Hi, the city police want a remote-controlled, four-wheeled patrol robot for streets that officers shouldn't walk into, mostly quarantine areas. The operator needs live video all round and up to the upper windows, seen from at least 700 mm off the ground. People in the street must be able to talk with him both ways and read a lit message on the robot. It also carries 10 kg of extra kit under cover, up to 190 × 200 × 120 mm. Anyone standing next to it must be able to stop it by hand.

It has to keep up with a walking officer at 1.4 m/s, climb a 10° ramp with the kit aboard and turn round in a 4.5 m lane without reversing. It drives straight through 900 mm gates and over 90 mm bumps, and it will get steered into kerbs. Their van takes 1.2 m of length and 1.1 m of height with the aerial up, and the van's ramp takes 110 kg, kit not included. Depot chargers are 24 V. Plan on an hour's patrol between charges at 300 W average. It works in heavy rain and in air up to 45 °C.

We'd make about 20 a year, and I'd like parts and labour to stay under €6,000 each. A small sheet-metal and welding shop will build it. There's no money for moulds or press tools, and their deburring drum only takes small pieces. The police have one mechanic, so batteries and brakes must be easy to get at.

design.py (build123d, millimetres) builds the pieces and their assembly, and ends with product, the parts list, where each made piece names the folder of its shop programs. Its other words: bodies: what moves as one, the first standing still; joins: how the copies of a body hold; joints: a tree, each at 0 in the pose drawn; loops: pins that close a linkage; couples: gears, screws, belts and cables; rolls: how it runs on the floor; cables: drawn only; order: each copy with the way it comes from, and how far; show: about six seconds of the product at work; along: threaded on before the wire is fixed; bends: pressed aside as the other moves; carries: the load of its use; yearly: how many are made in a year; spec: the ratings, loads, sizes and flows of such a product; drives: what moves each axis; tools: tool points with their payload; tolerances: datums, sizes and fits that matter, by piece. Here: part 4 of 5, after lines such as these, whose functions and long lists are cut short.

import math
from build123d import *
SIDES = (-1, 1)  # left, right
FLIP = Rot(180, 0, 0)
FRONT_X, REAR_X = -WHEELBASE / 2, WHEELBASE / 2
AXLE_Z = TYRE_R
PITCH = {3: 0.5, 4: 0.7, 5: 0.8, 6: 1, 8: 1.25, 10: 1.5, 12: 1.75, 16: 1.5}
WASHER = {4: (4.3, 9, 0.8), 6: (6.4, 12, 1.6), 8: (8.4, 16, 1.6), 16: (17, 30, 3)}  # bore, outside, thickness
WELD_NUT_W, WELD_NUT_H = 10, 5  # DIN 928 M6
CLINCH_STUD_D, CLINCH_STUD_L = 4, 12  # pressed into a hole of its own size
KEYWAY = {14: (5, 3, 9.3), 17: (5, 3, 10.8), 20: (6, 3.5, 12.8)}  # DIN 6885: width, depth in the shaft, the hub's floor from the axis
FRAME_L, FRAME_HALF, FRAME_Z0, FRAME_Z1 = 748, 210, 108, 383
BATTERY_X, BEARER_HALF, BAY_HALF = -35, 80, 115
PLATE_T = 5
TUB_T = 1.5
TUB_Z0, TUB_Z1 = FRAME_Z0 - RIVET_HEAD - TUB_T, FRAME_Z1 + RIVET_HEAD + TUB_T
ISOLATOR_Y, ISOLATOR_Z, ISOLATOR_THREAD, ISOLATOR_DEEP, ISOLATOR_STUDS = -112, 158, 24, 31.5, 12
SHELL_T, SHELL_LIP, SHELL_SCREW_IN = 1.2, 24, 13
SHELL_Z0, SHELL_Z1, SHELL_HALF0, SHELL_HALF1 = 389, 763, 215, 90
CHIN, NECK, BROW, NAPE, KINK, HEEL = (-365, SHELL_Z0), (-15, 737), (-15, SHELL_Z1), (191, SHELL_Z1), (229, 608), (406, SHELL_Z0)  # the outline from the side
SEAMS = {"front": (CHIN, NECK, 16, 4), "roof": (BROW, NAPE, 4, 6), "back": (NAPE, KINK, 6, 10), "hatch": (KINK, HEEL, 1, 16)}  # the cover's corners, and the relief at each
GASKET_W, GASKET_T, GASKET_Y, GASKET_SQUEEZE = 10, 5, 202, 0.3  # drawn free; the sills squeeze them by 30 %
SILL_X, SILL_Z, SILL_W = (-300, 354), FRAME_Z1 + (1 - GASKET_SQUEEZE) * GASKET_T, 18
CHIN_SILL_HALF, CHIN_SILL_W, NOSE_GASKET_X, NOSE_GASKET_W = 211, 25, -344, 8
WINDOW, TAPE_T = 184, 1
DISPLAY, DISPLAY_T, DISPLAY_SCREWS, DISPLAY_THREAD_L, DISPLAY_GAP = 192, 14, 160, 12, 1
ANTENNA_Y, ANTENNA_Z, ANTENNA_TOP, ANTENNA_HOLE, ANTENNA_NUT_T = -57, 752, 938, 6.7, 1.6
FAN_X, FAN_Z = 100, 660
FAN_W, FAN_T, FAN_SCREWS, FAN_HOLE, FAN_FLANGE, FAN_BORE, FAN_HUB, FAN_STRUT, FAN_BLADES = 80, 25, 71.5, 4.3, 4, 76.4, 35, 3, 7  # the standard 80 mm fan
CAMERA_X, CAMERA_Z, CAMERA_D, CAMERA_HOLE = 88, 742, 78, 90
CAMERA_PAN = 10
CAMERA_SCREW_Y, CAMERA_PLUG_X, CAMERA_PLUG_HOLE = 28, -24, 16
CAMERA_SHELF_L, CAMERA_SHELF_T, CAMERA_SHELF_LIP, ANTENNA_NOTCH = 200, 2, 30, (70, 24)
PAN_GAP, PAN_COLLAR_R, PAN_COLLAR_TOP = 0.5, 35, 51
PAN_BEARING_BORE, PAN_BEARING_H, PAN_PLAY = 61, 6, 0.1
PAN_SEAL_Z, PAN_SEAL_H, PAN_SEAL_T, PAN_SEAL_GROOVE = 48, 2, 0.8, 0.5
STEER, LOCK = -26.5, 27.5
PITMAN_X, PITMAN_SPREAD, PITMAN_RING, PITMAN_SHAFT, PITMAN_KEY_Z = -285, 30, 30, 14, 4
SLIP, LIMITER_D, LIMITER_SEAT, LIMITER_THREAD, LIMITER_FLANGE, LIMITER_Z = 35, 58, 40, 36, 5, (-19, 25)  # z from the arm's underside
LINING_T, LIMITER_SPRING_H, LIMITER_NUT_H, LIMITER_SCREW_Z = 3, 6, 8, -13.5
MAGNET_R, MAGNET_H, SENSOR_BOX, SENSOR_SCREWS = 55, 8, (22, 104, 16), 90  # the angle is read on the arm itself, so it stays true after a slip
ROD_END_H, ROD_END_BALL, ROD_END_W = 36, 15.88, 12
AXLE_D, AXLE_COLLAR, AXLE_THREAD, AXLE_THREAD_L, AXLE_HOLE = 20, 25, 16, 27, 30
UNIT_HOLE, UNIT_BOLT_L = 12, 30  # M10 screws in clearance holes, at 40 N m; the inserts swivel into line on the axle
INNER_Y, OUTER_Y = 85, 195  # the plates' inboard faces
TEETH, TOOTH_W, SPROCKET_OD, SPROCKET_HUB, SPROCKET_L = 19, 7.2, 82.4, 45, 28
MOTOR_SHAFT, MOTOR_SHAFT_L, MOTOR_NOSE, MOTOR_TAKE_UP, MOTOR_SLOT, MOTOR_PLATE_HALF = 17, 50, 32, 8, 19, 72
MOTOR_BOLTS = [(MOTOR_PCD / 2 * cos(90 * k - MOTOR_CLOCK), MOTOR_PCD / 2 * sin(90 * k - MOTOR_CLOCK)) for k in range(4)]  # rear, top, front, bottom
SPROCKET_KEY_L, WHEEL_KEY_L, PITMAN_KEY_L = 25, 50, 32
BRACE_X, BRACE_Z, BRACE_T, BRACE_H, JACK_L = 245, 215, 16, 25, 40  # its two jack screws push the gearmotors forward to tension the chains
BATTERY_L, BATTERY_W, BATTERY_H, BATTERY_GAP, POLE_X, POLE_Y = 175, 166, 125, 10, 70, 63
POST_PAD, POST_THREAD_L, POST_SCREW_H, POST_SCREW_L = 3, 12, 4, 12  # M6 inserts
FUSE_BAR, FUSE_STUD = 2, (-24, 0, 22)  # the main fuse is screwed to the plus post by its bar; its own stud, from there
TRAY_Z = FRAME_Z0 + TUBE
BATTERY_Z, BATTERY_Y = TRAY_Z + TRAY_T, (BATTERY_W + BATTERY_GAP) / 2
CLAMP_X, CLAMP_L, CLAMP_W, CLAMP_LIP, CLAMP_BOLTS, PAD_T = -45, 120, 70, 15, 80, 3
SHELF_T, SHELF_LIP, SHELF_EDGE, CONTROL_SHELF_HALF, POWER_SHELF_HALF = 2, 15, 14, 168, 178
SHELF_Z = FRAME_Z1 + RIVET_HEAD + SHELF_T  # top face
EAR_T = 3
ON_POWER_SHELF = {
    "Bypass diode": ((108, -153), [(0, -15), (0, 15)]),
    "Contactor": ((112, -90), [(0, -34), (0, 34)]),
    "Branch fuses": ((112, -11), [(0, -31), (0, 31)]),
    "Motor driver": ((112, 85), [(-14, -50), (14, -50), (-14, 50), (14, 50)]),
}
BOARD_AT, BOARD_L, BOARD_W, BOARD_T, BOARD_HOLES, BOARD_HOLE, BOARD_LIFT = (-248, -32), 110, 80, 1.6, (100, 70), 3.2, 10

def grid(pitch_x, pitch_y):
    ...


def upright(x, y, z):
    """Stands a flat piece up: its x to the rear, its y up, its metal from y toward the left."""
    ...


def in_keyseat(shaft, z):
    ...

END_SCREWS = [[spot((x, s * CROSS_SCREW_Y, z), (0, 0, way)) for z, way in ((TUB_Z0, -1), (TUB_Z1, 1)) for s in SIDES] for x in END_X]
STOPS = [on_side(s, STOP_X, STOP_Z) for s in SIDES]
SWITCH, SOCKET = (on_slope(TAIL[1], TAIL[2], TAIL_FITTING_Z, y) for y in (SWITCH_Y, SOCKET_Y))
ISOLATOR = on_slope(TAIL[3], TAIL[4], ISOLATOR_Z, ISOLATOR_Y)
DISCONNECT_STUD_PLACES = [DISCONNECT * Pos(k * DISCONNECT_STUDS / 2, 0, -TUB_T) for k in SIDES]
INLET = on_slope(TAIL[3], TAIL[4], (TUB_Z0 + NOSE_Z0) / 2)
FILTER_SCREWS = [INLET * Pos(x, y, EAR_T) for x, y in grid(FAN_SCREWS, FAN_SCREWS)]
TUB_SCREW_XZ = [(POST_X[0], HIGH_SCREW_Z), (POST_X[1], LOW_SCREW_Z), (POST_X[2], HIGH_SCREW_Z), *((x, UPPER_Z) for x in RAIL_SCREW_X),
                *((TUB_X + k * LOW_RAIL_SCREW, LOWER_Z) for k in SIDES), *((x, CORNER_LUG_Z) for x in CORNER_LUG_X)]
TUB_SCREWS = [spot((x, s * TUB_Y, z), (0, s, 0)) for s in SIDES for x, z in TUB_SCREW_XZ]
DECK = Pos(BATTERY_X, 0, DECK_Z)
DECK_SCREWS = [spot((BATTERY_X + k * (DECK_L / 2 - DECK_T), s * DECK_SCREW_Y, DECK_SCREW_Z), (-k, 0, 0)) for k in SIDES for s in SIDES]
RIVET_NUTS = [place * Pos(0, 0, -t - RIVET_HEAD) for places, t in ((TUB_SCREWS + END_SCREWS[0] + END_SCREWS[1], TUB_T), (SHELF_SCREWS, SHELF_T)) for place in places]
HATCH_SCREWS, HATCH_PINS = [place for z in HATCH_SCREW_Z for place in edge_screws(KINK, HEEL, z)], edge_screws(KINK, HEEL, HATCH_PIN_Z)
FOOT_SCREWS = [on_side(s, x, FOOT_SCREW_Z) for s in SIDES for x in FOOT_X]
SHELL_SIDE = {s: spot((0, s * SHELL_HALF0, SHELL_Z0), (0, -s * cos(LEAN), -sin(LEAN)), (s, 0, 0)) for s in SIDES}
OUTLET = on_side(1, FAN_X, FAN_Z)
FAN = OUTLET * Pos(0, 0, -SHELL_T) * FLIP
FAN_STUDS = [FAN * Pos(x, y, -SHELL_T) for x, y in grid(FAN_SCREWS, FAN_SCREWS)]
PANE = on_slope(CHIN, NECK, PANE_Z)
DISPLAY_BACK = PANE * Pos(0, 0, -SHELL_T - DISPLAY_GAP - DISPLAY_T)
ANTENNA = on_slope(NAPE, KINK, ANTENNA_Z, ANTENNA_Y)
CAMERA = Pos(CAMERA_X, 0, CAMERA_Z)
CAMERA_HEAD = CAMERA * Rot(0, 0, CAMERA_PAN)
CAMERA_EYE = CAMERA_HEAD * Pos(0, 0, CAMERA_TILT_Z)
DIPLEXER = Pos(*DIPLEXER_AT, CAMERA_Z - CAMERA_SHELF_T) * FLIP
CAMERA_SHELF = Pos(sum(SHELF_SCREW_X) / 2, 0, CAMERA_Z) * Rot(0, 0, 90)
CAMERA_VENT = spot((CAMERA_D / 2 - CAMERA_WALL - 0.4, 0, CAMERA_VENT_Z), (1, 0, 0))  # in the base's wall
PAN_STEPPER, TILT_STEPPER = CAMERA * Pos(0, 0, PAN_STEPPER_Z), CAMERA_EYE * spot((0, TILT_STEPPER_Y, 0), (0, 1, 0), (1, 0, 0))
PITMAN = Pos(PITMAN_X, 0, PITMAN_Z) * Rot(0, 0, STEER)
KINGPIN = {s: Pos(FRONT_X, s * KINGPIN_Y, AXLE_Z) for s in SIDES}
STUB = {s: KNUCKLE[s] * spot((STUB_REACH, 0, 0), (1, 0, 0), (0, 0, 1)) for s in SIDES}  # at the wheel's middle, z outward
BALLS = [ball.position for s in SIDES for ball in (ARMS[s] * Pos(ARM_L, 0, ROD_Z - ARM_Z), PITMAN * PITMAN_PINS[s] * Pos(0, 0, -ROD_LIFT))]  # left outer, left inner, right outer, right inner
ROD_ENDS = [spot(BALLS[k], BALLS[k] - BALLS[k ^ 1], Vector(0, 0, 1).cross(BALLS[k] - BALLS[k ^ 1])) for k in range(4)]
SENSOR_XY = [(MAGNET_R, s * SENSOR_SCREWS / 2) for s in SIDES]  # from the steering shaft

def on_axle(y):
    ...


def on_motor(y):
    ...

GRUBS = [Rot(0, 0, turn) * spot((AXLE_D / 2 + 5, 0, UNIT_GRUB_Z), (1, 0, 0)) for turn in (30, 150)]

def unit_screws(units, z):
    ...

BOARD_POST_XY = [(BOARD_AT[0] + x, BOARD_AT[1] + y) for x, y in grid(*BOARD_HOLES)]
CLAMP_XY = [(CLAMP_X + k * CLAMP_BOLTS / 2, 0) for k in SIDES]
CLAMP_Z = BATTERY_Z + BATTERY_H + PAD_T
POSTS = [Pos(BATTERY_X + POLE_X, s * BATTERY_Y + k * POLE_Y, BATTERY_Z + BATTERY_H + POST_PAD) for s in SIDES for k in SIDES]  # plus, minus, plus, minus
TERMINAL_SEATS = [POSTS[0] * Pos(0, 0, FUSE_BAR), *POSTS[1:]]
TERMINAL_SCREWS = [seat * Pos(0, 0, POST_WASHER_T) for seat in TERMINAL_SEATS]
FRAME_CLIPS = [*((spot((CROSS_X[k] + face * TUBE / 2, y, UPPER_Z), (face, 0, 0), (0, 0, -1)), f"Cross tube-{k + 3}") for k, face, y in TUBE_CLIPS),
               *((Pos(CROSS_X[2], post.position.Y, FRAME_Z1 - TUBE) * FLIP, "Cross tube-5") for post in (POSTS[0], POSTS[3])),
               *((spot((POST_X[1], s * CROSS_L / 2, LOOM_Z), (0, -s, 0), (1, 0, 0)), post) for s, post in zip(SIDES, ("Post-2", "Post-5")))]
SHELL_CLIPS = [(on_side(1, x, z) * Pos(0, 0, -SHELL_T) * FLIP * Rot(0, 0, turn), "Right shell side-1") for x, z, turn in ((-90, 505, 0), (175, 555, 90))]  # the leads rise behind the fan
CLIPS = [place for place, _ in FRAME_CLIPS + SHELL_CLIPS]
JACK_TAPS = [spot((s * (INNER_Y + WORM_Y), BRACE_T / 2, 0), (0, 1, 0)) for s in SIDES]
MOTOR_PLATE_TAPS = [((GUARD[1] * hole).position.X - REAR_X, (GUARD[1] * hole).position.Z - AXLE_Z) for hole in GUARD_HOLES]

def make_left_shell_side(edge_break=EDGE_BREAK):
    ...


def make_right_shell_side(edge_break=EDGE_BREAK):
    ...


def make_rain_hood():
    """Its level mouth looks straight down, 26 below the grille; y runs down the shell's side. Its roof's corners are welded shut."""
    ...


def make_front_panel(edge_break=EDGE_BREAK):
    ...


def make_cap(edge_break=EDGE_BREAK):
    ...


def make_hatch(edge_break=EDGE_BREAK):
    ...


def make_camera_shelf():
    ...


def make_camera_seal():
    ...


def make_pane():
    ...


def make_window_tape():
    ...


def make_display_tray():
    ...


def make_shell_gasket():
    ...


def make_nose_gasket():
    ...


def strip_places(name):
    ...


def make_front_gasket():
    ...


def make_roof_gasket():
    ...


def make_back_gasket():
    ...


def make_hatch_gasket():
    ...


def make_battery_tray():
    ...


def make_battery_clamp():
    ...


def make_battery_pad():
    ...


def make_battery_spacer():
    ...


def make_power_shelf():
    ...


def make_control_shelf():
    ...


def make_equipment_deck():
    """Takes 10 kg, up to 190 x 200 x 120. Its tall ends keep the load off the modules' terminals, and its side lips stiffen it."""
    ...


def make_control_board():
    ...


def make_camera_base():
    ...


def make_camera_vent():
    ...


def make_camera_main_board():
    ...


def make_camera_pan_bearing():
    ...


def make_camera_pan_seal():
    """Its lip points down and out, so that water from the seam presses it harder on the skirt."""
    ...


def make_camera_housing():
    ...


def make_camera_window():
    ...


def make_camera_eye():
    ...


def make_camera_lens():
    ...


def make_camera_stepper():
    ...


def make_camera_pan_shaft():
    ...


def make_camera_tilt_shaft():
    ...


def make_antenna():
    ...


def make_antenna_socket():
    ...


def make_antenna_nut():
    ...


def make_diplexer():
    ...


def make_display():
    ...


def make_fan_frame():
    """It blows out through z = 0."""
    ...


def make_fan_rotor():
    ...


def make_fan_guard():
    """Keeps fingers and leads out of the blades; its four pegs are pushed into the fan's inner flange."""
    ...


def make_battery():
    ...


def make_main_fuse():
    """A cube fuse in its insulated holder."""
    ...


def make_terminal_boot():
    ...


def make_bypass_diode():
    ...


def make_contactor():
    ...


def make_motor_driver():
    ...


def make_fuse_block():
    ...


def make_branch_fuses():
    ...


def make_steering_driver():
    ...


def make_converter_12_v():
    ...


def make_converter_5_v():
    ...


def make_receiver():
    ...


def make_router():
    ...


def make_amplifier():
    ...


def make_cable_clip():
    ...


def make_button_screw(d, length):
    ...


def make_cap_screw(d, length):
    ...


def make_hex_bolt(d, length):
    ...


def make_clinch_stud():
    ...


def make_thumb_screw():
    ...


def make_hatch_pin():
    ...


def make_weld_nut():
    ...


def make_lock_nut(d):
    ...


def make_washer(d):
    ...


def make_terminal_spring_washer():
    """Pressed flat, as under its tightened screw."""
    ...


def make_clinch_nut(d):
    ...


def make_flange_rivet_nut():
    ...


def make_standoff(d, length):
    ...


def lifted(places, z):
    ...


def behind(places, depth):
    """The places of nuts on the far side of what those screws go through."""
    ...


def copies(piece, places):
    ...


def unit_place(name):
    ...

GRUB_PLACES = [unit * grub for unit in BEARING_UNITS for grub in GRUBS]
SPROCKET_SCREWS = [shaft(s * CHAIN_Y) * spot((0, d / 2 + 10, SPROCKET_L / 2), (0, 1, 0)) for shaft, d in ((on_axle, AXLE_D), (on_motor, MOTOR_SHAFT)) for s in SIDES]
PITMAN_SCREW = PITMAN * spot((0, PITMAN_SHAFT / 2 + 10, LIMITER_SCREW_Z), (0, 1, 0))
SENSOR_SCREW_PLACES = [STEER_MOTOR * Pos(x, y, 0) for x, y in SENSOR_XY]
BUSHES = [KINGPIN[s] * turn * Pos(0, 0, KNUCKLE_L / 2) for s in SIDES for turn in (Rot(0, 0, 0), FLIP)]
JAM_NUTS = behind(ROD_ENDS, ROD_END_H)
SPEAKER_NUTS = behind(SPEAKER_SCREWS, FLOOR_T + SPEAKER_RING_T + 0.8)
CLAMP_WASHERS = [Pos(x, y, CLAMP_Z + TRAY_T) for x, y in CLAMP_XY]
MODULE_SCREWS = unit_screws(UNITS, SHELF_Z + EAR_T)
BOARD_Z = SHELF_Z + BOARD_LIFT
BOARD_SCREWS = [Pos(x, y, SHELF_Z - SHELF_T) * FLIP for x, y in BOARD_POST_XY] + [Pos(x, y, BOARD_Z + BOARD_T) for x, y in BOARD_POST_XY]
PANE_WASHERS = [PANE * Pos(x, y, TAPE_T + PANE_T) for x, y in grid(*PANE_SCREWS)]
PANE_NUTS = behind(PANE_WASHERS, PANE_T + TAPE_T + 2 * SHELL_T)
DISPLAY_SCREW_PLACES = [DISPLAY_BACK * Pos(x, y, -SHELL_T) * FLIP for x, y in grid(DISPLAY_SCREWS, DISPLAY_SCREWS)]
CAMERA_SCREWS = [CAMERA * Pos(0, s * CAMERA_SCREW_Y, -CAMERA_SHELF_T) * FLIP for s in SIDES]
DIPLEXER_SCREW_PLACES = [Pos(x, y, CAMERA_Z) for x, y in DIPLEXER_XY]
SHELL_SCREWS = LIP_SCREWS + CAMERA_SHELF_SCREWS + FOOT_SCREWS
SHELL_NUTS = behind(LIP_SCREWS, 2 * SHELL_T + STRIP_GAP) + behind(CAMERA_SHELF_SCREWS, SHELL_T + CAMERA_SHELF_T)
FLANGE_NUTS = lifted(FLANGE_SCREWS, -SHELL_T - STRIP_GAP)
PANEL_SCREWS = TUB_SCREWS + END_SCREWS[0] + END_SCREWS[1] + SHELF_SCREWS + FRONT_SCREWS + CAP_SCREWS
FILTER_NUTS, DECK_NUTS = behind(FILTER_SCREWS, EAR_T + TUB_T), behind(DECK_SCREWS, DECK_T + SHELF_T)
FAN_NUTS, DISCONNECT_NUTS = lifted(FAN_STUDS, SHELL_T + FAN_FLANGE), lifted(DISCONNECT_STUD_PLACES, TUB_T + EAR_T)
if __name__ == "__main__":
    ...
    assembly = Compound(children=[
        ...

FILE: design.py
        *copies(make_lock_nut(4), SPEAKER_NUTS + behind(DIPLEXER_SCREW_PLACES, CAMERA_SHELF_T + EAR_T) + FAN_NUTS + DISCONNECT_NUTS),  # Through nut
        *copies(make_clinch_stud(), FAN_STUDS + DISCONNECT_STUD_PLACES),  # Clinch stud
        Pos(BATTERY_X, 0, TRAY_Z) * make_battery_tray(),  # Battery tray-1
        *copies(make_weld_nut(), [Pos(x, y, TRAY_Z) * FLIP for x, y in CLAMP_XY]),  # Tray nut
        *copies(make_battery(), [Pos(BATTERY_X, s * BATTERY_Y, BATTERY_Z) for s in SIDES]),  # Battery
        upright(CLAMP_X, BATTERY_GAP / 2, BATTERY_Z + BATTERY_H / 2) * make_battery_spacer(),  # Battery spacer-1
        Pos(CLAMP_X, 0, CLAMP_Z - PAD_T) * make_battery_pad(),  # Battery pad-1
        Pos(CLAMP_X, 0, CLAMP_Z) * make_battery_clamp(),  # Battery clamp-1
        *copies(make_washer(6), CLAMP_WASHERS),  # Clamp washer
        *copies(make_cap_screw(6, 140), lifted(CLAMP_WASHERS, WASHER[6][2])),  # Clamp screw, thread lock
        POSTS[0] * make_main_fuse(),  # Main fuse-1
        *copies(make_terminal_spring_washer(), TERMINAL_SEATS),  # Terminal spring washer
        *copies(make_hex_bolt(6, POST_SCREW_L), TERMINAL_SCREWS),  # Terminal screw
        *copies(make_terminal_boot(), [*TERMINAL_SEATS, POSTS[0] * Pos(FUSE_STUD)]),  # Terminal boot
        Pos(0, 0, SHELF_Z - SHELF_T) * make_power_shelf(),  # Power shelf-1
        Pos(0, 0, SHELF_Z - SHELF_T) * make_control_shelf(),  # Control shelf-1
        DECK * make_equipment_deck(),  # Equipment deck-1
        *copies(make_button_screw(5, 8), DECK_SCREWS),  # Deck screw, thread lock
        *copies(make_clinch_nut(4), behind(MODULE_SCREWS, EAR_T + SHELF_T) + PANE_NUTS + FILTER_NUTS),  # Clinch nut M4
        unit_place("Bypass diode") * make_bypass_diode(),  # Bypass diode-1
        unit_place("Contactor") * make_contactor(),  # Contactor-1
        unit_place("Branch fuses") * make_branch_fuses(),  # Branch fuses-1
        unit_place("Motor driver") * make_motor_driver(),  # Motor driver-1
        unit_place("Fuse block") * make_fuse_block(),  # Fuse block-1
        unit_place("Steering driver") * make_steering_driver(),  # Steering driver-1
        unit_place("Converter 12 V") * make_converter_12_v(),  # Converter 12 V-1
        unit_place("Converter 5 V") * make_converter_5_v(),  # Converter 5 V-1
        unit_place("Receiver") * make_receiver(),  # Receiver-1
        unit_place("Router") * make_router(),  # Router-1
        unit_place("Amplifier") * make_amplifier(),  # Amplifier-1
        *copies(make_button_screw(4, 10), MODULE_SCREWS + lifted(PANE_WASHERS, WASHER[4][2]) + CAMERA_SCREWS + DISPLAY_SCREW_PLACES + SENSOR_SCREW_PLACES + FILTER_SCREWS),  # Module screw
        *copies(make_standoff(3, BOARD_LIFT), [Pos(x, y, SHELF_Z) for x, y in BOARD_POST_XY]),  # Board standoff
        Pos(*BOARD_AT, BOARD_Z) * make_control_board(),  # Control board-1
        *copies(make_button_screw(3, 6), BOARD_SCREWS),  # Board screw
        *copies(make_cable_clip(), CLIPS),  # Cable clip

        *copies(make_shell_gasket(), [Pos(sum(SILL_X) / 2, s * GASKET_Y, FRAME_Z1) for s in SIDES]),  # Shell gasket
        Pos(NOSE_GASKET_X, 0, TUB_Z1) * make_nose_gasket(),  # Nose gasket-1
        SHELL_SIDE[-1] * make_left_shell_side(),  # Left shell side-1
        SHELL_SIDE[1] * make_right_shell_side(),  # Right shell side-1
        OUTLET * make_rain_hood(),  # Rain hood-1
        FAN * make_fan_frame(),  # Fan frame-1
        FAN * make_fan_rotor(),  # Fan rotor-1
        FAN * Pos(0, 0, FAN_T) * make_fan_guard(),  # Fan guard-1
        *copies(make_flange_rivet_nut(), FLANGE_NUTS),  # Flange rivet nut
        *copies(make_front_gasket(), strip_places("front")),  # Front gasket
        *copies(make_roof_gasket(), strip_places("roof")),  # Roof gasket
        *copies(make_back_gasket(), strip_places("back")),  # Back gasket
        *copies(make_hatch_gasket(), strip_places("hatch")),  # Hatch gasket
        CAMERA_SHELF * make_camera_shelf(),  # Camera shelf-1
        Pos(BROW[0], 0, BROW[1]) * make_cap(),  # Cap-1
        Pos(CAMERA_X, 0, SHELL_Z1 - SHELL_T - PAD_T) * make_camera_seal(),  # Camera seal-1
        Pos(CHIN[0], 0, CHIN[1]) * make_front_panel(),  # Front panel-1
        Pos(KINK[0], 0, KINK[1]) * make_hatch(),  # Hatch-1
        *copies(make_hatch_pin(), lifted(HATCH_PINS, -SHELL_T)),  # Hatch pin
        *copies(make_thumb_screw(), HATCH_SCREWS),  # Hatch screw
        *copies(make_clinch_nut(5), SHELL_NUTS + DECK_NUTS),  # Clinch nut M5
        *copies(make_button_screw(5, 8), SHELL_SCREWS),  # Shell screw, thread lock
        PANE * make_window_tape(),  # Window tape-1
        PANE * Pos(0, 0, TAPE_T) * make_pane(),  # Display window-1
        *copies(make_washer(4), PANE_WASHERS),  # Window washer
        PANE * Pos(0, 0, -SHELL_T) * make_display_tray(),  # Display tray-1
        DISPLAY_BACK * make_display(),  # Display-1
        ANTENNA * Pos(0, 0, -SHELL_T) * make_antenna_socket(),  # Antenna socket-1
        ANTENNA * make_antenna_nut(),  # Antenna nut-1
        ANTENNA * Pos(0, 0, ANTENNA_NUT_T) * make_antenna(),  # Antenna-1
        DIPLEXER * make_diplexer(),  # Diplexer-1

        CAMERA * make_camera_base(),  # Camera base-1
        CAMERA * Pos(0, 0, 6) * make_camera_main_board(),  # Camera main board-1
        CAMERA * CAMERA_VENT * make_camera_vent(),  # Camera vent-1
        CAMERA * Pos(0, 0, PAN_COLLAR_TOP - PAN_BEARING_H) * make_camera_pan_bearing(),  # Camera pan bearing-1
        CAMERA * Pos(0, 0, PAN_SEAL_Z) * make_camera_pan_seal(),  # Camera pan seal-1
        *copies(make_camera_stepper(), [PAN_STEPPER, TILT_STEPPER]),  # Camera stepper
        PAN_STEPPER * make_camera_pan_shaft(),  # Camera pan shaft-1
        CAMERA_HEAD * make_camera_housing(),  # Camera housing-1
        CAMERA_HEAD * make_camera_window(),  # Camera window-1
        TILT_STEPPER * make_camera_tilt_shaft(),  # Camera tilt shaft-1
        CAMERA_EYE * make_camera_eye(),  # Camera eye-1
        CAMERA_EYE * make_camera_lens(),  # Camera lens-1
    ])


# ======== Product

def named(piece, *numbers):
    return [f"{piece}-{n}" for n in numbers]


def span(piece, first, last):
    return named(piece, *range(first, last + 1))


def ones(*pieces):
    return [f"{piece}-1" for piece in pieces]


def way(place, sign=1):
    return [round(sign * v, 6) for v in Plane(place).z_dir]


def where(place):
    return [round(v, 3) for v in place.position]


def put(names, direction=(0, 0, 1), travel=60):
    return [{"put": names, "from": list(direction), "travel": travel}]


def fit(piece, places, numbers=None, travel=20, sign=1, first=1):
    """Steps that put each copy in along its own axis, those of one direction together."""
    steps = {}
    for n, place in zip(numbers or range(first, first + len(places)), places):
        steps.setdefault(tuple(way(place, sign)), []).append(f"{piece}-{n}")
    return [{"put": names, "from": list(direction), "travel": travel} for direction, names in steps.items()]


def panel_screws(places):
    return fit("Panel screw, thread lock", places, [PANEL_SCREWS.index(place) + 1 for place in places])


def aside(group, steps, direction=(0, 0, 1), travel=60, path=None):
    """A group that is built on the bench, and then put in."""
    return [{"group": group, "steps": steps}, {"put": ["@" + group], "path": path} if path else put(["@" + group], direction, travel)[0]]


def made(name, material, finish, **more):
    return {name: {"folder": name.lower().replace(" ", "_"), "material": material, "finish": finish, **more}}


def bought(name, what, material, finish, grams, *threads):
    return {name: {"bought": what, "material": material, "finish": finish, "grams": grams, **({"threads": list(threads)} if threads else {})}}


def thread(d, start, end, male=False, pitch=None):
    return {"male": male, "d": d, "pitch": pitch or PITCH[d], "from": list(start), "to": list(end)}


STEEL, SHEET, BLACK, GREY, PALE = "mild steel S235", "steel DC01", "#1b1d21 paint", "#8b98a0 paint", "#b4c2cb paint"
GEARMOTOR = "wheelchair worm gear motor 24 V 350 W 3000 rpm, 32:1, 25 N m, 60 N m peak, with 4 N m spring brake and Hall encoder"
STEERING_MOTOR = "worm gear motor 24 V 60 W, 15 rpm, 20 N m, 40 N m peak"
LIMITER = f"friction torque limiter 58 x 44, bore 14 with keyway, seat 40, set to {SLIP} N m"
STEERING_SENSOR = "sealed contactless arc position sensor 5 V, 70 degrees at radius 55, with its magnet"
CAMERA_UNIT = "outdoor pan-tilt Wi-Fi camera IP66, 5 V 5 W, for upright mounting, with sealed window and two geared steppers 1:64 that home on their end stops"
BEARING_UNIT = "sealed self-aligning two-bolt flange bearing, bore 20, bolt centres 90 (204 series), C 12.8 kN"
REAR_WHEEL, FRONT_WHEEL = (f"pneumatic wheel 13 x 5.00-6, chevron tread, 110 wide, 130 kg, {hub}" for hub in ("keyed hub 20", "hub for two 6004 bearings"))
ROD_END = "maintenance-free ball rod end, female M8, eye 8, 10 kN"
STOP_BUTTON = "latching mushroom emergency stop switch IP65, hole 22, head 40, two NC contacts 24 V 3 A"
ROCKER = "waterproof lit round rocker switch IP65, hole 20, 24 V lamp, 10 A"
CHARGE_SOCKET = "sealed three-pole round charging socket with female contacts and screw cap, IP67, hole 16, 7 A"
BATTERY_ISOLATOR = "rotary panel battery isolator switch, 48 V 200 A"
ANTENNA_SOCKET = "SMA bulkhead socket with nut and coaxial lead"
PANEL_MICROPHONE = "weatherproof electret panel microphone, M20"
EXTRACT_FAN = "axial fan 80 x 80 x 25, 24 V, 64 m3/h"  # brushless, 0.1 A
AIR_FILTER = "filter guard for an 80 mm fan, 84 x 84 x 8, with washable open-cell mat"

pieces = {}

for entry in (
    *(made(name, STEEL, BLACK) for name in ("Lower rail", "Upper rail", "Post", "Cross tube", "Battery bearer", "Shelf lug", "Corner lug", "Axle beam", "Beam collar", "Floor", "Bearing plate", "Steering arm")),
    made("Yoke", "structural steel S355", BLACK),
    made("Motor plate", STEEL, BLACK, threads=[thread(5, (x, y, 0), (x, y, PLATE_T)) for x, y in MOTOR_PLATE_TAPS]),
    made("Steering bracket", STEEL, BLACK),
    made("Brace", STEEL, BLACK, threads=[thread(8, where(tap), where(tap * Pos(0, 0, -BRACE_T))) for tap in JACK_TAPS]),
    made("Pitman arm", STEEL, "zinc steel", threads=[thread(4, (MAGNET_R, 0, PLATE_T), (MAGNET_R, 0, 0))]),
    made("Shell foot", STEEL, BLACK),
    *(made(name, SHEET, BLACK) for name in ("Tub side", "Nose", "Tail", "Chain guard", "Battery tray", "Battery clamp", "Display tray", "Camera shelf", "Equipment deck")),
    *(made(name, SHEET, GREY) for name in ("Left shell side", "Right shell side", "Rain hood", "Cap", "Hatch")),
    made("Front panel", SHEET, PALE),
    made("Display window", "acrylic", "clear"),
    made("Speaker ring", "acrylic", "black plastic"),
    *(made(name, "foam", "black foam") for name in ("Tub gasket", "Shell gasket", "Nose gasket", "Front gasket", "Roof gasket", "Back gasket", "Hatch gasket")),  # soft closed-cell EPDM, self-adhesive
    made("Window tape", "foam", "light grey foam"),  # dense acrylic foam, adhesive on both faces: it seals by its bond, unsqueezed
    *(made(name, "rubber EPDM", "black rubber") for name in ("Battery pad", "Battery spacer", "Camera seal")),
    *(made(name, "aluminium 5052-H32", "aluminium") for name in ("Power shelf", "Control shelf")),
    made("Control board", "FR4", "green plastic"),  # conformally coated after its test
    made("Rear axle", "steel C45", BLACK),
    made("Kingpin", "steel C45", "zinc steel"),
    *(made(name, "structural steel S355", BLACK) for name in ("Knuckle", "Stub axle")),
    *(made(name, "free-cutting steel 11SMnPb30", "zinc steel") for name in ("Track rod", "Bearing spacer")),
    made("Hub washer", "free-cutting steel 11SMnPb30", "#6e5a50 paint"),

    bought("Rear rim", REAR_WHEEL, "steel", BLACK, 1200),
    bought("Front rim", FRONT_WHEEL, "steel", BLACK, 1200),
    bought("Rear tyre", REAR_WHEEL, "rubber NR", "#38383a rubber", 2000),
    bought("Front tyre", FRONT_WHEEL, "rubber NR", "#38383a rubber", 2000),
    *(bought(name, GEARMOTOR, "aluminium and steel", "dark grey paint", 4600, *(thread(8, (x, 0, z), (x, -s * 18, z)) for x, z in MOTOR_BOLTS)) for s, name in zip(SIDES, ("Left gearmotor", "Right gearmotor"))),
    bought("Gearmotor brake and encoder", GEARMOTOR, "steel", "black plastic", 600),
    bought("Gearmotor shaft", GEARMOTOR, "steel C45", "bright steel", 180),
    bought("Steering gearmotor", STEERING_MOTOR, "aluminium and steel", "dark grey paint", 1300),
    bought("Steering shaft", STEERING_MOTOR, "steel C45", "bright steel", 100),
    bought("Torque limiter hub", LIMITER, "steel", "zinc steel", 400, thread(LIMITER_THREAD, (0, 0, PLATE_T + LINING_T), (0, 0, LIMITER_Z[1]), True, 1.5), thread(6, (0, LIMITER_THREAD / 2, LIMITER_SCREW_Z), (0, PITMAN_SHAFT / 2, LIMITER_SCREW_Z))),
    bought("Torque limiter lining", LIMITER, "phenolic friction lining", "brown plastic", 8),
    bought("Torque limiter pressure plate", LIMITER, "spring steel", "blackened steel", 60),
    bought("Torque limiter nut", LIMITER, "steel", "zinc steel", 50, thread(LIMITER_THREAD, (0, 0, 0), (0, 0, LIMITER_NUT_H), pitch=1.5)),
    bought("Steering sensor", STEERING_SENSOR, "pa6", "black plastic", 50, *(thread(4, (0, y, 0), (0, y, -8)) for _, y in SENSOR_XY)),
    bought("Steering sensor magnet", STEERING_SENSOR, "stainless steel", "bright steel", 8, thread(4, (0, 0, 0), (0, 0, -PLATE_T), True)),
    bought("Axle bearing housing", BEARING_UNIT, "cast iron", "green paint", 300),
    bought("Axle bearing outer ring", BEARING_UNIT, "bearing steel 100Cr6 with rubber seals", "bright steel", 88),
    bought("Axle bearing inner ring", BEARING_UNIT, "bearing steel 100Cr6", "bright steel", 72, *(thread(6, where(grub * Pos(0, 0, -1)), where(grub * Pos(0, 0, -5))) for grub in GRUBS)),
    *(bought(name, f"sprocket 08B-1, 19 teeth, bore {d}, keyway {KEYWAY[d][0]}", "steel C45", "steel", grams, thread(6, (0, SPROCKET_HUB / 2, SPROCKET_L / 2), (0, d / 2, SPROCKET_L / 2)))
      for name, d, grams in (("Motor sprocket", MOTOR_SHAFT, 440), ("Axle sprocket", AXLE_D, 420))),
    bought("Chain", "roller chain 08B-1, simplex, 44 pitches", "steel", "grey steel", 390),
    bought("Axle seal", "V-ring seal VA-25, NBR", "rubber NBR", "black rubber", 3),
    bought("Kingpin bush", "flanged sintered bush 16 x 22 x 16, flange 28 x 3", "sintered bronze SINT-A50, oil-soaked", "bronze", 24),
    bought("Rod end", ROD_END, "zinc steel", "zinc steel", 33, thread(8, (0, 0, -ROD_END_H), (0, 0, 16 - ROD_END_H))),
    bought("Rod end ball", ROD_END, "bearing steel", "chrome", 10),
    *(bought(name, "rubber bellows boot for a 16 rod, 50 to 110 long, with grommet for a 50 hole", "rubber EPDM", "black rubber", 25) for name in ("Left rod boot", "Right rod boot")),
    *(bought(name, f"parallel key DIN6885 A {w} x {w} x {length}, steel C45", "steel C45", "bright steel", round(w * w * length / 135, 1))
      for name, w, length in (("Axle sprocket key", 6, SPROCKET_KEY_L), ("Wheel key", 6, WHEEL_KEY_L), ("Motor sprocket key", 5, SPROCKET_KEY_L), ("Pitman key", 5, PITMAN_KEY_L))),

    bought("Camera base", CAMERA_UNIT, "ASA", "white plastic", 55, *(thread(4, (0, s * CAMERA_SCREW_Y, 0), (0, s * CAMERA_SCREW_Y, 10)) for s in SIDES)),
    bought("Camera housing", CAMERA_UNIT, "ASA", "white plastic", 43),
    bought("Camera window", CAMERA_UNIT, "PC, smoke-tinted, UV-stabilised and hard-coated", "#1c2026 clear", 6),
    bought("Camera pan seal", CAMERA_UNIT, "rubber EPDM", "black rubber", 1),  # in silicone grease
    bought("Camera vent", CAMERA_UNIT, "porous PTFE", "white plastic", 0.05),
    bought("Camera eye", CAMERA_UNIT, "ABS", "black plastic", 30),
    bought("Camera lens", CAMERA_UNIT, "glass", "#101820 plastic", 12),
    bought("Camera main board", CAMERA_UNIT, "FR4", "green plastic", 15),
    bought("Camera pan bearing", CAMERA_UNIT, "acetal (POM)", "white plastic", 5),
    bought("Camera stepper", CAMERA_UNIT, "steel", "zinc steel", 33),
    *(bought(name, CAMERA_UNIT, "brass", "brass", 3) for name in ("Camera pan shaft", "Camera tilt shaft")),
    bought("Antenna", "hinged wideband whip antenna 700 to 2700 MHz, SMA", "TPE", "black plastic", 20, thread(6.35, (0, 0, 0), (0, 0, 7), pitch=0.706)),
    bought("Antenna socket", ANTENNA_SOCKET, "brass, nickel plated", "nickel", 4, thread(6.35, (0, 0, 0), (0, 0, SHELL_T + ANTENNA_NUT_T + 6), True, 0.706)),
    bought("Antenna nut", ANTENNA_SOCKET, "brass, nickel plated", "nickel", 0.3, thread(6.35, (0, 0, 0), (0, 0, ANTENNA_NUT_T), pitch=0.706)),
    bought("Diplexer", "antenna diplexer, 700 to 2170 MHz and 2.4 GHz, three SMA ports", "aluminium", "aluminium", 45),
    bought("Display", "LED matrix display 192 x 192, 5 V 20 W, with Wi-Fi controller", "PC", "#c4c2e0 plastic", 320, *(thread(4, (x, y, 0), (x, y, DISPLAY_THREAD_L)) for x, y in grid(DISPLAY_SCREWS, DISPLAY_SCREWS))),
    bought("Loudspeaker", "weatherproof full-range loudspeaker 102 x 102 x 37, 4 ohm, 15 W", "zinc steel", "dark grey steel", 272),
    bought("Microphone", PANEL_MICROPHONE, "pa6", "black plastic", 10, thread(20, (0, 0, 0), (0, 0, -20), True, 1.5)),
    bought("Microphone nut", PANEL_MICROPHONE + ", its nut", "pa6", "black plastic", 1, thread(20, (0, 0, 0), (0, 0, 4), pitch=1.5)),
    bought("Emergency stop body", STOP_BUTTON, "pa6", "chrome", 14, thread(22, (0, 0, -13), (0, 0, -0.5), True, 1.5)),
    bought("Emergency stop head", STOP_BUTTON, "pa6", "red plastic", 14),
    bought("Emergency stop nut", STOP_BUTTON, "pa6", "grey plastic", 4, thread(22, (0, 0, 0), (0, 0, 6), pitch=1.5)),
    bought("Emergency stop contacts", STOP_BUTTON, "pa6", "grey plastic", 28),
    bought("Power switch", ROCKER, "pa6", "black plastic", 5),
    bought("Power switch rocker", ROCKER, "pc", "red plastic", 2),
    bought("Charge socket", CHARGE_SOCKET, "zinc alloy, nickel plated", "nickel", 12, thread(16, (0, 0, 0), (0, 0, 11.5), True, 1)),
    bought("Charge socket nut", CHARGE_SOCKET, "brass, nickel plated", "nickel", 1.4, thread(16, (0, 0, 0), (0, 0, 2), pitch=1)),
    bought("Charge socket cap", CHARGE_SOCKET, "zinc alloy, nickel plated", "nickel", 6, thread(16, (0, 0, 0), (0, 0, 7), pitch=1)),
    bought("Battery", "sealed lead-acid battery 12 V 26 Ah, with carrying strap", "ABS and lead", "dark grey plastic", 8000, *(thread(6, (POLE_X, s * POLE_Y, BATTERY_H + POST_PAD), (POLE_X, s * POLE_Y, BATTERY_H + POST_PAD - POST_THREAD_L)) for s in SIDES)),
    bought("Main fuse", "battery terminal fuse 80 A 58 V in its insulated post holder", "pa6 and copper", "black plastic", 70),
    bought("Terminal spring washer", "spring lock washer M6, DIN 7980, square section, 6.1 x 9.9 x 1.6", "zinc steel", "zinc steel", 0.5),
    bought("Terminal boot", "insulating boot for an M6 battery terminal and a 10 mm2 lead", "rubber EPDM", "black rubber", 4),
    bought("Bypass diode", "Schottky diode module 100 V 80 A, insulated base", "epoxy and copper", "black plastic", 30),
    bought("Isolator", BATTERY_ISOLATOR, "pa6 and copper", "black plastic", 120, thread(ISOLATOR_THREAD, (0, 0, -TUB_T), (0, 0, 10), True, 1.5)),
    bought("Isolator nut", BATTERY_ISOLATOR, "pa6", "black plastic", 2, thread(ISOLATOR_THREAD, (0, 0, 0), (0, 0, 6), pitch=1.5)),
    bought("Contactor", "DC contactor 100 A, coil 24 V 0.25 A", "pa6", "black plastic", 300),
    bought("Motor driver", "dual brushed motor driver 24 V, 2 x 32 A, 64 A peak, regenerative, on its heat sink", "aluminium", "aluminium", 180),
    bought("Branch fuses", "blade fuse holder 32 V, 3 ways, with fuses of 5, 7.5 and 10 A", "pa6", "black plastic", 50),
    bought("Fuse block", "blade fuse block 32 V, 4 ways and a negative bus, with fuses of 3, 1, 5 and 5 A", "pa6", "black plastic", 90),
    bought("Steering driver", "brushed motor driver 24 V 13 A, with current output and current limit, set to 8 A", "FR4", "blue plastic", 40),
    bought("Converter 12 V", "potted DC-DC converter 24 V to 12 V 5 A", "aluminium", "aluminium", 110),
    bought("Converter 5 V", "potted DC-DC converter 24 V to 5 V 10 A, its second outlet limited to 2 A", "aluminium", "aluminium", 110),
    bought("Receiver", "two-way radio control receiver 2.4 GHz 5 V, with telemetry input, failsafe and antenna socket", "ABS", "black plastic", 15),
    bought("Router", "4G and Wi-Fi router and audio gateway 12 V 5 W, with microphone input, line output and antenna socket", "ABS", "white plastic", 130),
    bought("Amplifier", "audio amplifier module 12 V 15 W, with line input", "FR4", "blue plastic", 40),
    bought("Low-voltage disconnect", "potted low-voltage battery disconnect 24 V 15 A, off after 60 s under 21.5 V, on again at 25.6 V", "epoxy and copper", "black plastic", 70),
    bought("Fan frame", EXTRACT_FAN, "pbt, glass-filled", "black plastic", 43.5),
    bought("Fan rotor", EXTRACT_FAN, "pbt, glass-filled, on a steel ring magnet", "dark grey plastic", 30),
    bought("Fan guard", "push-in finger guard for an 80 mm fan", "pa6", "black plastic", 7),
    bought("Air filter", AIR_FILTER, "ABS", "black plastic", 18),
    bought("Air filter mat", AIR_FILTER, "foam", "black foam", 1),
    bought("Cable clip", "self-adhesive flat cable clip, 40 x 9 inside", "pa6", "black plastic", 3),
    bought("Bearing nut", "serrated flange nut M10, class 8, zinc plated, DIN 6923", "steel, class 8", "zinc steel", 13, thread(10, (0, 0, 0), (0, 0, 10))),
    bought("Motor bolt", "serrated hex flange bolt M8 x 20, class 8.8, zinc plated, DIN 6921", "steel, class 8.8", "zinc steel", 17, thread(8, (0, 0, 0), (0, 0, -20), True)),
    bought("Tray nut", "square weld nut DIN 928 M6", "steel", BLACK, 3, thread(6, (0, 0, 0), (0, 0, WELD_NUT_H))),
    bought("Hatch screw", "knurled thumb screw M5 x 16, head 12 x 5, with nylon patch", "stainless steel", "bright steel", 6.5, thread(5, (0, 0, 0), (0, 0, -16), True)),
    bought("Hatch pin", "weld pin ISO 13918 UT 5 x 6", "steel", GREY, 1),
    bought("Flange rivet nut", "closed-end blind rivet nut M5, flat head 10 x 1.2, sheet 0.5-3, steel", "zinc steel", "zinc steel", 3, thread(5, (0, 0, -6.5), (0, 0, -15.5))),
    bought("Rivet nut", "blind rivet nut M5, flat head, sheet 0.5-3, steel", "zinc steel", "zinc steel", 2, thread(5, (0, 0, -6.5), (0, 0, -12))),
    bought("Board standoff", "brass spacer pillar 10 long, tapped M3 at both ends", "brass", "brass", 1.8, thread(3, (0, 0, 0), (0, 0, 5)), thread(3, (0, 0, BOARD_LIFT), (0, 0, 5))),
    # The wheel bearings are the sealed 6004-2RS, and the units' own grub screws have a fine thread and a knurled point
    {name: {"bought": size} for name, size in {
        "Through nut": "ISO10511 M4", "Window washer": "NYLON M4",
        "Clinch nut M4": "CLINCH M4", "Clinch nut M5": "CLINCH M5", "Clinch stud": f"STUD M{CLINCH_STUD_D}x{CLINCH_STUD_L}", "Clamp screw, thread lock": "ISO4762 M6x140", "Clamp washer": "ISO7089 M6",
        "Bearing grub screw": "ISO4026 M6x5", "Set screw, thread lock": "ISO4026 M6x10",
        "Terminal screw": f"ISO4017 M6x{POST_SCREW_L}", "Jack screw": f"ISO4017 M8x{JACK_L}", "Steering motor screw": "ISO4762 M6x55", "Steering motor nut": "ISO7040 M6", "Kingpin nut": "ISO7040 M12",
        "Rod bolt": "ISO4762 M8x30", "Rod nut": "ISO7040 M8", "Rod washer": "ISO7089 M8", "Jam nut": "ISO4035 M8",
        "Wheel bearing inner ring": "BEARING 6004", "Wheel bearing outer ring": "BEARING 6004"}.items()},
    # Module and board screws are locked by a nylon patch, as liquid thread lock cracks acrylic and ABS
    {name: {"bought": f"ISO7380 {size}", "finish": "zinc steel"} for name, size in {
        "Panel screw, thread lock": "M5x16", "Shell screw, thread lock": "M5x8", "Guard screw, thread lock": "M5x8", "Deck screw, thread lock": "M5x8", "Module screw": "M4x10", "Through screw": "M4x16", "Board screw": "M3x6", "Bearing bolt": f"M10x{UNIT_BOLT_L}"}.items()},
    {name: {"bought": size, "finish": "blackened steel"} for name, size in {"Axle nut": "ISO10511 M16x1.5", "Axle washer": "ISO7089 M16", "Hub bolt, thread lock": "ISO4017 M10x25"}.items()},
):
    pieces.update(entry)

PAN_AXIS, TILT_AXIS = [0, 0, 1], way(TILT_STEPPER)
LIMITER_PARTS = ["Torque limiter hub-1", *named("Torque limiter lining", 1, 2), *ones("Torque limiter pressure plate", "Torque limiter nut")]
ROD_JOINT = ("Rod bolt", "Rod nut", "Rod washer", "Rod end ball")
STRIPS = [f"{name.capitalize()} gasket" for name in SEAMS]
bodies = {
    "chassis": ["Floor-1"],
    # the torque limiter slips only under a blow, so its two sides are one body
    "pitman": [*ones("Steering shaft", "Pitman key", "Pitman arm", "Steering sensor magnet"), *LIMITER_PARTS, "Set screw, thread lock-5", *(name for piece in ROD_JOINT for name in named(piece, 2, 4))],
    "camera head": ones("Camera housing", "Camera window", "Camera pan shaft", "Camera tilt shaft"),
    "camera eye": [*ones("Camera eye", "Camera lens"), "Camera stepper-2"],
    "fan": ones("Fan rotor"),
}
joints = [
    # the controller's limits, where the inner tyre is 15 off the tub; when that wheel is 2.5 degrees further its arm meets the yoke, and the limiter slips
    {"name": "steering", "type": "hinge", "on": "chassis", "moves": "pitman", "at": where(PITMAN), "axis": [0, 0, 1], "range": [-LOCK - STEER, LOCK - STEER]},
    {"name": "camera pan", "type": "hinge", "on": "chassis", "moves": "camera head", "at": where(PAN_STEPPER), "axis": PAN_AXIS, "range": [-175 - CAMERA_PAN, 175 - CAMERA_PAN]},
    {"name": "camera tilt", "type": "hinge", "on": "camera head", "moves": "camera eye", "at": where(CAMERA_EYE), "axis": TILT_AXIS, "range": [-10, 80]},
    {"name": "fan", "type": "hinge", "on": "chassis", "moves": "fan", "at": where(FAN), "axis": way(FAN)},
]
drives = [
    {"joint": "steering", "by": ones("Steering gearmotor", "Steering shaft"), "rated": 20, "peak": SLIP, "speed": 90},
    {"joint": "camera pan", "by": ones("Camera stepper", "Camera pan shaft"), "rated": 0.03, "peak": 0.04, "speed": 40},
    {"joint": "camera tilt", "by": ["Camera tilt shaft-1", "Camera stepper-2"], "rated": 0.03, "peak": 0.04, "speed": 25},
]
loops, couples, wheels = [], [], []
MODULES, POWER_MODULES = len(MODULE_SCREWS), len(unit_screws(ON_POWER_SHELF, 0))
joins = [
    *(["Floor-1", other, "weld"] for other in named("Lower rail", 1, 2) + named("Battery bearer", 1, 2)),  # MIG, stitched
    ["Rain hood-1", "Right shell side-1", "weld"],  # TIG, along its roof and cheeks
    ["Steering bracket-1", "Axle beam-1", "weld"], *([pin, "Hatch-1", "weld"] for pin in named("Hatch pin", 1, 2)),
    ["Battery pad-1", "Battery clamp-1", "glue"], ["Battery spacer-1", "Battery-1", "glue"], ["Nose gasket-1", "Nose-1", "glue"], ["Power switch-1", "Tail-1", "snap"], ["Fan guard-1", "Fan frame-1", "press"],
    ["Camera seal-1", "Cap-1", "glue"], *(["Window tape-1", other, "glue"] for other in ones("Front panel", "Display window")),
    *([f"Cable clip-{n}", held, "glue"] for n, (_, held) in enumerate(FRAME_CLIPS + SHELL_CLIPS, 1)),
    *([f"Terminal boot-{n}", held, "press"] for n, held in enumerate([*span("Terminal screw", 1, 4), "Main fuse-1"], 1)),
    *([other, "Battery tray-1", "weld"] for other in named("Tray nut", 1, 2) + named("Battery bearer", 1, 2)),
    *([nut, "Power shelf-1", "press"] for nut in span("Clinch nut M4", 1, POWER_MODULES)),
    *([nut, "Control shelf-1", "press"] for nut in span("Clinch nut M4", POWER_MODULES + 1, MODULES)),
    *([nut, "Display tray-1", "press"] for nut in span("Clinch nut M4", MODULES + 1, MODULES + 4)),
    *([held, "Tail-1", "press"] for held in span("Clinch nut M4", MODULES + 5, MODULES + 8) + named("Clinch stud", 5, 6)),
    *([stud, "Right shell side-1", "press"] for stud in span("Clinch stud", 1, 4)),
    *([f"Clinch nut M5-{n}", panel, "press"] for n, panel in enumerate(ones("Left shell side", "Right shell side") + ["Camera shelf-1"] * 4 + ["Control shelf-1"] * 2 + ["Power shelf-1"] * 2, 1)),
    *([f"Rivet nut-{n}", held, "crimp"] for n, held in enumerate([
        *(held for k in (1, 2) for held in span("Post", 3 * k - 2, 3 * k) + named("Upper rail", k, k) + named("Lower rail", k, k) + named("Corner lug", 2 * k - 1, 2 * k)),
        *named("Cross tube", 1, 1, 3, 3, 2, 2, 6, 6), *named("Shelf lug", 1, 2), *named("Cross tube", 4, 4, 5, 5), *named("Shelf lug", 3, 4)], 1)),
]
for n, (s, hand) in enumerate(zip(SIDES, ("left", "right")), 1):
    pair, motor = (2 * n - 1, 2 * n), f"{hand.capitalize()} gearmotor-1"
    mine = lambda *names: [f"{name}-{n}" for name in names]
    rear, front = f"rear {hand} wheel", f"front {hand} wheel"
    bodies[rear] = [*mine("Rear axle", "Axle sprocket", "Axle sprocket key", "Set screw, thread lock", "Axle seal", "Wheel key", "Rear rim", "Rear tyre", "Axle washer", "Axle nut"), *named("Axle bearing inner ring", *pair), *span("Bearing grub screw", 4 * n - 3, 4 * n)]
    bodies[f"{hand} motor shaft"] = [*mine("Gearmotor shaft", "Motor sprocket", "Motor sprocket key"), f"Set screw, thread lock-{n + 2}"]
    bodies[f"{hand} knuckle"] = [*mine("Knuckle", "Stub axle", "Steering arm", "Bearing spacer", "Hub washer", "Hub bolt, thread lock"), *named("Kingpin bush", *pair), *named("Wheel bearing inner ring", *pair), *(f"{piece}-{pair[0]}" for piece in ROD_JOINT)]
    bodies[front] = [*mine("Front rim", "Front tyre"), *named("Wheel bearing outer ring", *pair)]
    bodies[f"{hand} track rod"] = [*mine("Track rod"), *named("Rod end", *pair), *named("Jam nut", *pair)]
    joints += [
        {"name": rear, "type": "hinge", "on": "chassis", "moves": rear, "at": [REAR_X, s * OUTER_Y, AXLE_Z], "axis": [0, -1, 0]},
        {"name": f"{hand} motor shaft", "type": "hinge", "on": "chassis", "moves": f"{hand} motor shaft", "at": where(on_motor(s * INNER_Y)), "axis": [0, -1, 0]},
        {"name": f"{hand} kingpin", "type": "hinge", "on": "chassis", "moves": f"{hand} knuckle", "at": where(KINGPIN[s]), "axis": [0, 0, 1]},
        {"name": front, "type": "hinge", "on": f"{hand} knuckle", "moves": front, "at": where(STUB[s]), "axis": way(STUB[s], -s)},
        # both ends of a track rod are ball joints; the linkage is level, so they only turn about z
        {"name": f"{hand} rod end", "type": "hinge", "on": "pitman", "moves": f"{hand} track rod", "at": where(Pos(BALLS[pair[0]])), "axis": [0, 0, 1]},
    ]
    loops.append({"between": [f"{hand} track rod", f"{hand} knuckle"], "at": where(Pos(BALLS[pair[0] - 1])), "axis": [0, 0, 1]})
    couples.append({"follows": f"{hand} motor shaft", "drive": rear, "between": mine("Motor sprocket", "Axle sprocket"), "belt": f"Chain-{n}"})
    drives.append({"joint": rear, "by": [motor, f"Gearmotor shaft-{n}"], "rated": 25, "peak": 60, "speed": 564, "brake": True})
    wheels += [[rear, f"Rear tyre-{n}"], [front, f"Front tyre-{n}"]]
    lower, upper = mine("Lower rail", "Upper rail")
    joins += [[a, b, "weld"] for a, b in (  # MIG fillets
        *((f"Cross tube-{k}", lower if k < 3 else upper) for k in range(1, 7)), *((bearer, lower) for bearer in named("Battery bearer", 1, 2)),
        *((post, rail) for post in span("Post", 3 * n - 2, 3 * n) for rail in (lower, upper)),
        *((other, upper) for other in named("Shell foot", *pair) + named("Shelf lug", n, n + 2)),
        ("Axle beam-1", lower), ("Axle beam-1", f"Post-{3 * n - 2}"), *((other, "Axle beam-1") for other in mine("Yoke", "Beam collar")),
        *zip(named("Corner lug", *pair), named("Post", 3 * n - 2, 3 * n)), (f"Bearing plate-{n}", lower), (f"Bearing plate-{n}", f"Post-{3 * n}"),
        *((f"Motor plate-{n}", other) for other in ("Battery bearer-2", "Cross tube-2", "Brace-1")),
        mine("Stub axle", "Knuckle"), mine("Steering arm", "Knuckle"))]
    joins += [[bush, f"Knuckle-{n}", "press"] for bush in named("Kingpin bush", *pair)]
    joins += [[outer, f"Front rim-{n}", "press"] for outer in named("Wheel bearing outer ring", *pair)]
    joins.append([*mine("Axle seal", "Rear axle"), "press"])  # the V-ring is only stretched onto the axle
    joins += [[f"Shell gasket-{n}", upper, "glue"], [*mine("Tub gasket", "Tub side"), "glue"], [f"{hand.capitalize()} rod boot-1", f"Tub side-{n}", "snap"]]
    shell = f"{hand.capitalize()} shell side-1"
    joins += [[strip_copy, shell, "glue"] for strip_copy in mine(*STRIPS)] + [[nut, shell, "crimp"] for nut in named("Flange rivet nut", *range(n, len(FLANGE_NUTS) + 1, 2))]


def rear_drive(n, s):
    """The inner bearing is bolted on first, with a long key through the outer plate's holes; the outer one is tightened once the axle, pushed in through both, has lined it up. The gearmotor follows."""
    inward, out, key = (0, -s, 0), (0, s, 0), way(on_axle(s) * in_keyseat(AXLE_D, 0))
    unit = lambda k: [{"put": named("Axle bearing housing", k) + named("Axle bearing outer ring", k) + named("Axle bearing inner ring", k), "path": [[0, -s * 15, 0], [0, 0, 260]]},
                      *put(named("Bearing bolt", 2 * k - 1, 2 * k), out, 35), *put(named("Bearing nut", 2 * k - 1, 2 * k), inward, 18)]
    first = 4 * n - 3
    return [
        *unit(2 * n - 1), *unit(2 * n), *put(named("Axle sprocket", n), travel=260), *put(named("Rear axle", n), out, 170),
        {**put(named("Axle sprocket key", n), key, 10)[0], "aside": {f"Axle sprocket-{n}": [0, s * (SPROCKET_L - 1), 0]}},
        *fit("Set screw, thread lock", [SPROCKET_SCREWS[n - 1]], [n]), *fit("Bearing grub screw", GRUB_PLACES[first - 1:4 * n], first=first),
        {"put": [f"{'Left' if s < 0 else 'Right'} gearmotor-1", f"Gearmotor brake and encoder-{n}", f"Gearmotor shaft-{n}"], "path": [[0, -s * (PLATE_T + 1), 0], [0, 0, 260]]},
        *put(named("Motor bolt", first, first + 2), out, 25),  # finger tight
        *put(named("Motor sprocket key", n), way(on_motor(s) * in_keyseat(MOTOR_SHAFT, 0)), 10), *put(named("Motor sprocket", n), out, 35), *fit("Set screw, thread lock", [SPROCKET_SCREWS[n + 1]], [n + 2]),
        {"put": named("Chain", n), "in_place": "threaded"},  # closed with its joining link
        *aside(f"jack screw {n}", [*put(named("Jack screw", n)), *put(named("Jam nut", n + 4), FORE, JACK_L)], AFT, JACK_L),
        *put(named("Motor bolt", first + 1, first + 3), out, 25),  # the jack screw has set the chain's slack, and all four are tightened
        *put(named("Chain guard", n), travel=100), *put(named("Guard screw, thread lock", 2 * n - 1, 2 * n), out, 15),
    ]


def tub_side_steps(n, s):
    """The side closes on the frame and on the edges of nose and tail."""
    out, count = (0, s, 0), len(TUB_SCREW_XZ)
    return [*aside(f"tub side {n}", [*put(named("Tub side", n)), *put(named("Tub gasket", n), (0, -s, 0), 10)], out, 170), *panel_screws(TUB_SCREWS[count * (n - 1):count * n]), *put(named("Axle seal", n), out, 160)]


def front_corner(n, s, boot):
    """The track rod gets its boot and its length on the bench, and is pushed in until the boot's grommet snaps home; the knuckle is welded, reamed and bushed there too."""
    a, b = 2 * n - 1, 2 * n
    knuckle = [*put(named("Knuckle", n)), *put(named("Stub axle", n), way(STUB[s]), 20), *put(named("Steering arm", n), travel=20), *fit("Kingpin bush", BUSHES[a - 1:b], first=a)]
    rod = [*put(named("Track rod", n)), *put(ones(boot), way(ROD_ENDS[a - 1]), 140), *fit("Jam nut", JAM_NUTS[a - 1:b], travel=25, sign=-1, first=a), *(put(named("Rod end", k) + named("Rod end ball", k), way(ROD_ENDS[k - 1]), 20)[0] for k in (a, b))]
    return [
        *aside(f"track rod {n}", rod, way(ROD_ENDS[a - 1]), 260), {"put": named("Rod washer", b), "path": TO_PITMAN}, *put(named("Rod bolt", b), travel=35), {"put": named("Rod nut", b), "path": [[0, 0, -15], *TO_PITMAN]},
        *aside(f"knuckle {n}", knuckle, (0, s, 0), 90), *put(named("Kingpin", n), travel=110), *put(named("Kingpin nut", n), BELOW, 25),
        *put(named("Rod washer", a), AFT, 25), *put(named("Rod bolt", a), travel=35), *put(named("Rod nut", a), BELOW, 15),
    ]


def road_wheels(n, s):
    a, b, out = 2 * n - 1, 2 * n, way(STUB[s])
    bearing = lambda k: named("Wheel bearing outer ring", k) + named("Wheel bearing inner ring", k)
    hub = [*put(named("Front rim", n) + named("Front tyre", n)), *put(bearing(a), way(STUB[s], -1), 20), *put(named("Bearing spacer", n), out, 60), *put(bearing(b), out, 20)]
    return [
        *aside(f"front wheel {n}", hub, out, 120), *put(named("Hub washer", n), out, 20), *put(named("Hub bolt, thread lock", n), out, 30),
        *put(named("Wheel key", n), way(on_axle(s) * in_keyseat(AXLE_D, 0)), 10), *put(named("Rear rim", n) + named("Rear tyre", n), (0, s, 0), 120), *put(named("Axle washer", n), (0, s, 0), 35), *put(named("Axle nut", n), (0, s, 0), 35),
    ]


def shell_side_steps(n, s, name, bare=(), more=()):
    """bare: the steps before it is coated."""
    nuts = range(n, len(FLANGE_NUTS) + 1, 2)
    bench = [*put(ones(name)), *bare, *fit("Clinch nut M5", [SHELL_NUTS[n - 1]], [n], 10), *fit("Flange rivet nut", FLANGE_NUTS[n - 1::2], nuts),
             *(put(named(piece, n), way(strip_places(seam)[n - 1]), 10)[0] for piece, seam in zip(STRIPS, SEAMS)), *more]
    return [*aside(name.lower(), bench, (0, s, 0), 80), *fit("Shell screw, thread lock", FOOT_SCREWS[2 * n - 2:2 * n], first=5 + 2 * n)]


def fan_steps():
    """The fan comes through the open front, once the camera's shelf is up. Its nuts go in sideways, between its flanges."""
    inward = lambda travel: [round(travel * v, 3) for v in way(FAN)]
    return [{"put": ones("Fan frame", "Fan rotor"), "path": [inward(40), [-380, 0, 0]]},
            *({"put": named("Through nut", n), "path": [inward(8), [math.copysign(15, nut.position.X - FAN_X), 0, 0], inward(45), [-420, 0, 0]]} for n, nut in enumerate(FAN_NUTS, 7)),
            {"put": ones("Fan guard"), "path": [inward(20), [-380, 0, 0]]}]


def stop_steps(n):
    """The button comes from outside, its nut and contacts through the open front, once the fan is in."""
    out = way(STOPS[n - 1])
    inner = lambda piece, travel: {"put": named(piece, n), "path": [[round(-travel * v, 3) for v in out], [-380, 0, 0]]}
    return [*put(named("Emergency stop body", n) + named("Emergency stop head", n), out, 20), inner("Emergency stop nut", 60), inner("Emergency stop contacts", 45)]


def shelf_steps(name, units, first, last, deck_nut, *more):
    nuts = [*put(span("Clinch nut M4", first, last), BELOW, 10), *fit("Clinch nut M5", (SHELL_NUTS + DECK_NUTS)[deck_nut - 1:deck_nut + 1], travel=10, first=deck_nut)]
    return aside(name.lower(), [*put(ones(name)), *nuts, *put(ones(*units)), *put(span("Module screw", first, last), travel=15), *more], travel=100)


BELOW, FORE, AFT = (0, 0, -1), (-1, 0, 0), (1, 0, 0)
TO_PITMAN = [[35, 0, 0], [0, 0, 260]]  # down behind the steering bracket, then forward to the arm's pin
CAMERA_PARTS = ones("Camera base", "Camera vent", "Camera main board", "Camera pan bearing", "Camera pan seal", "Camera pan shaft", "Camera housing", "Camera window", "Camera tilt shaft", "Camera eye", "Camera lens") + named("Camera stepper", 1, 2)
# Service: the hatch, on four thumb screws, gives the brake releases, the branch fuses and the chains' jack screws and bolts; the front panel the control shelf, the deck, the fan and the batteries.
# Once unloaded, the deck lifts out, on four screws. With the isolator off and the minus lead off first, each battery then lifts by its strap, and comes out forward over the control shelf.
# No shelf or other lead is disturbed. The air filter's mat is washed from outside.
order = [
    # the frame is welded in a jig, its yokes are reamed, it is coated, and gets its rivet nuts
    *put(named("Lower rail", 1, 2)), *put(named("Cross tube", 1, 2) + named("Battery bearer", 1, 2)), *put(ones("Floor"), BELOW),
    *aside("battery tray", [*put(ones("Battery tray")), *put(named("Tray nut", 1, 2), BELOW, 10)]), *put(span("Post", 1, 6)), *put(ones("Axle beam"), travel=250),
    *(put(named(piece, n), (0, s, 0))[0] for piece in ("Beam collar", "Yoke") for n, s in enumerate(SIDES, 1)), *put(ones("Steering bracket"), travel=230),
    *put(named("Bearing plate", 1, 2), travel=250), *put(named("Motor plate", 1, 2), travel=260), *put(ones("Brace"), travel=160),
    *put(named("Upper rail", 1, 2)), *put(span("Cross tube", 3, 6)), *put(span("Shelf lug", 1, 4)), *put(span("Shell foot", 1, 4)),
    *put(named("Corner lug", 1, 3), FORE), *put(named("Corner lug", 2, 4), AFT), *fit("Rivet nut", RIVET_NUTS),
    # loudspeaker and steering motor
    *put(ones("Speaker ring")), *put(ones("Loudspeaker")), *put(span("Through screw", 1, 4), BELOW, 20), *put(span("Through nut", 1, 4), travel=280),
    *aside("steering drive", [*put(ones("Steering gearmotor", "Steering shaft")), *put(ones("Pitman key"), way(PITMAN * in_keyseat(PITMAN_SHAFT, 0)), 10),
                              *aside("pitman arm", [*(put([name], travel=30)[0] for name in (*LIMITER_PARTS[:2], "Pitman arm-1", *LIMITER_PARTS[2:], "Steering sensor magnet-1"))], BELOW, 50),
                              *fit("Set screw, thread lock", [PITMAN_SCREW], [5])], path=[[90, 0, 0], [0, 330, 0]]),
    *put(span("Steering motor screw", 1, 4)), *({"put": named("Steering motor nut", n), "path": [[0, 0, -10], out, [0, 0, 260]]} for n, out in enumerate(([0, -40, 0], [0, 40, 0], [60, 0, 0], [60, 0, 0]), 1)),
    *rear_drive(1, -1), *rear_drive(2, 1),
    # the tub, and the steering through its sides
    *aside("nose", [*put(ones("Nose")), *put(ones("Microphone"), FORE, 30), *put(ones("Microphone nut"), AFT, 25)], FORE, 80), *panel_screws(END_SCREWS[0]),
    *aside("tail", [*put(ones("Tail")), *fit("Clinch nut M4", FILTER_NUTS, travel=10, first=MODULES + 5), *put(named("Clinch stud", 5, 6), AFT, 15),
                    *put(ones("Low-voltage disconnect"), FORE, 30), *put(named("Through nut", 11, 12), FORE, 15),
                    *put(ones("Power switch", "Power switch rocker"), way(SWITCH), 30), *put(ones("Charge socket"), way(SOCKET, -1), 20), *put(ones("Charge socket nut"), way(SOCKET), 15), *put(ones("Charge socket cap"), way(SOCKET), 15),
                    *put(ones("Isolator"), way(ISOLATOR, -1), 35), *put(ones("Isolator nut"), way(ISOLATOR), 35),
                    *put(ones("Air filter", "Air filter mat"), way(INLET), 20), *fit("Module screw", FILTER_SCREWS, first=MODULES + 13)], AFT, 80), *panel_screws(END_SCREWS[1]),
    *tub_side_steps(1, -1), *tub_side_steps(2, 1), *front_corner(1, -1, "Left rod boot"), *front_corner(2, 1, "Right rod boot"),
    {"put": ones("Steering sensor"), "path": TO_PITMAN}, *put(span("Module screw", MODULES + 11, MODULES + 12), travel=15),
    # electrics: the leads are laid once both shelves are on, while every terminal is open from above and no battery is in
    *fit("Cable clip", CLIPS[:4]), {"put": named("Cable clip", 5, 6), "path": [[0, 0, -15], [-60, 0, 0], [0, 0, 120]]}, *fit("Cable clip", CLIPS[6:8], first=7),
    *shelf_steps("Power shelf", ON_POWER_SHELF, 1, POWER_MODULES, 9),
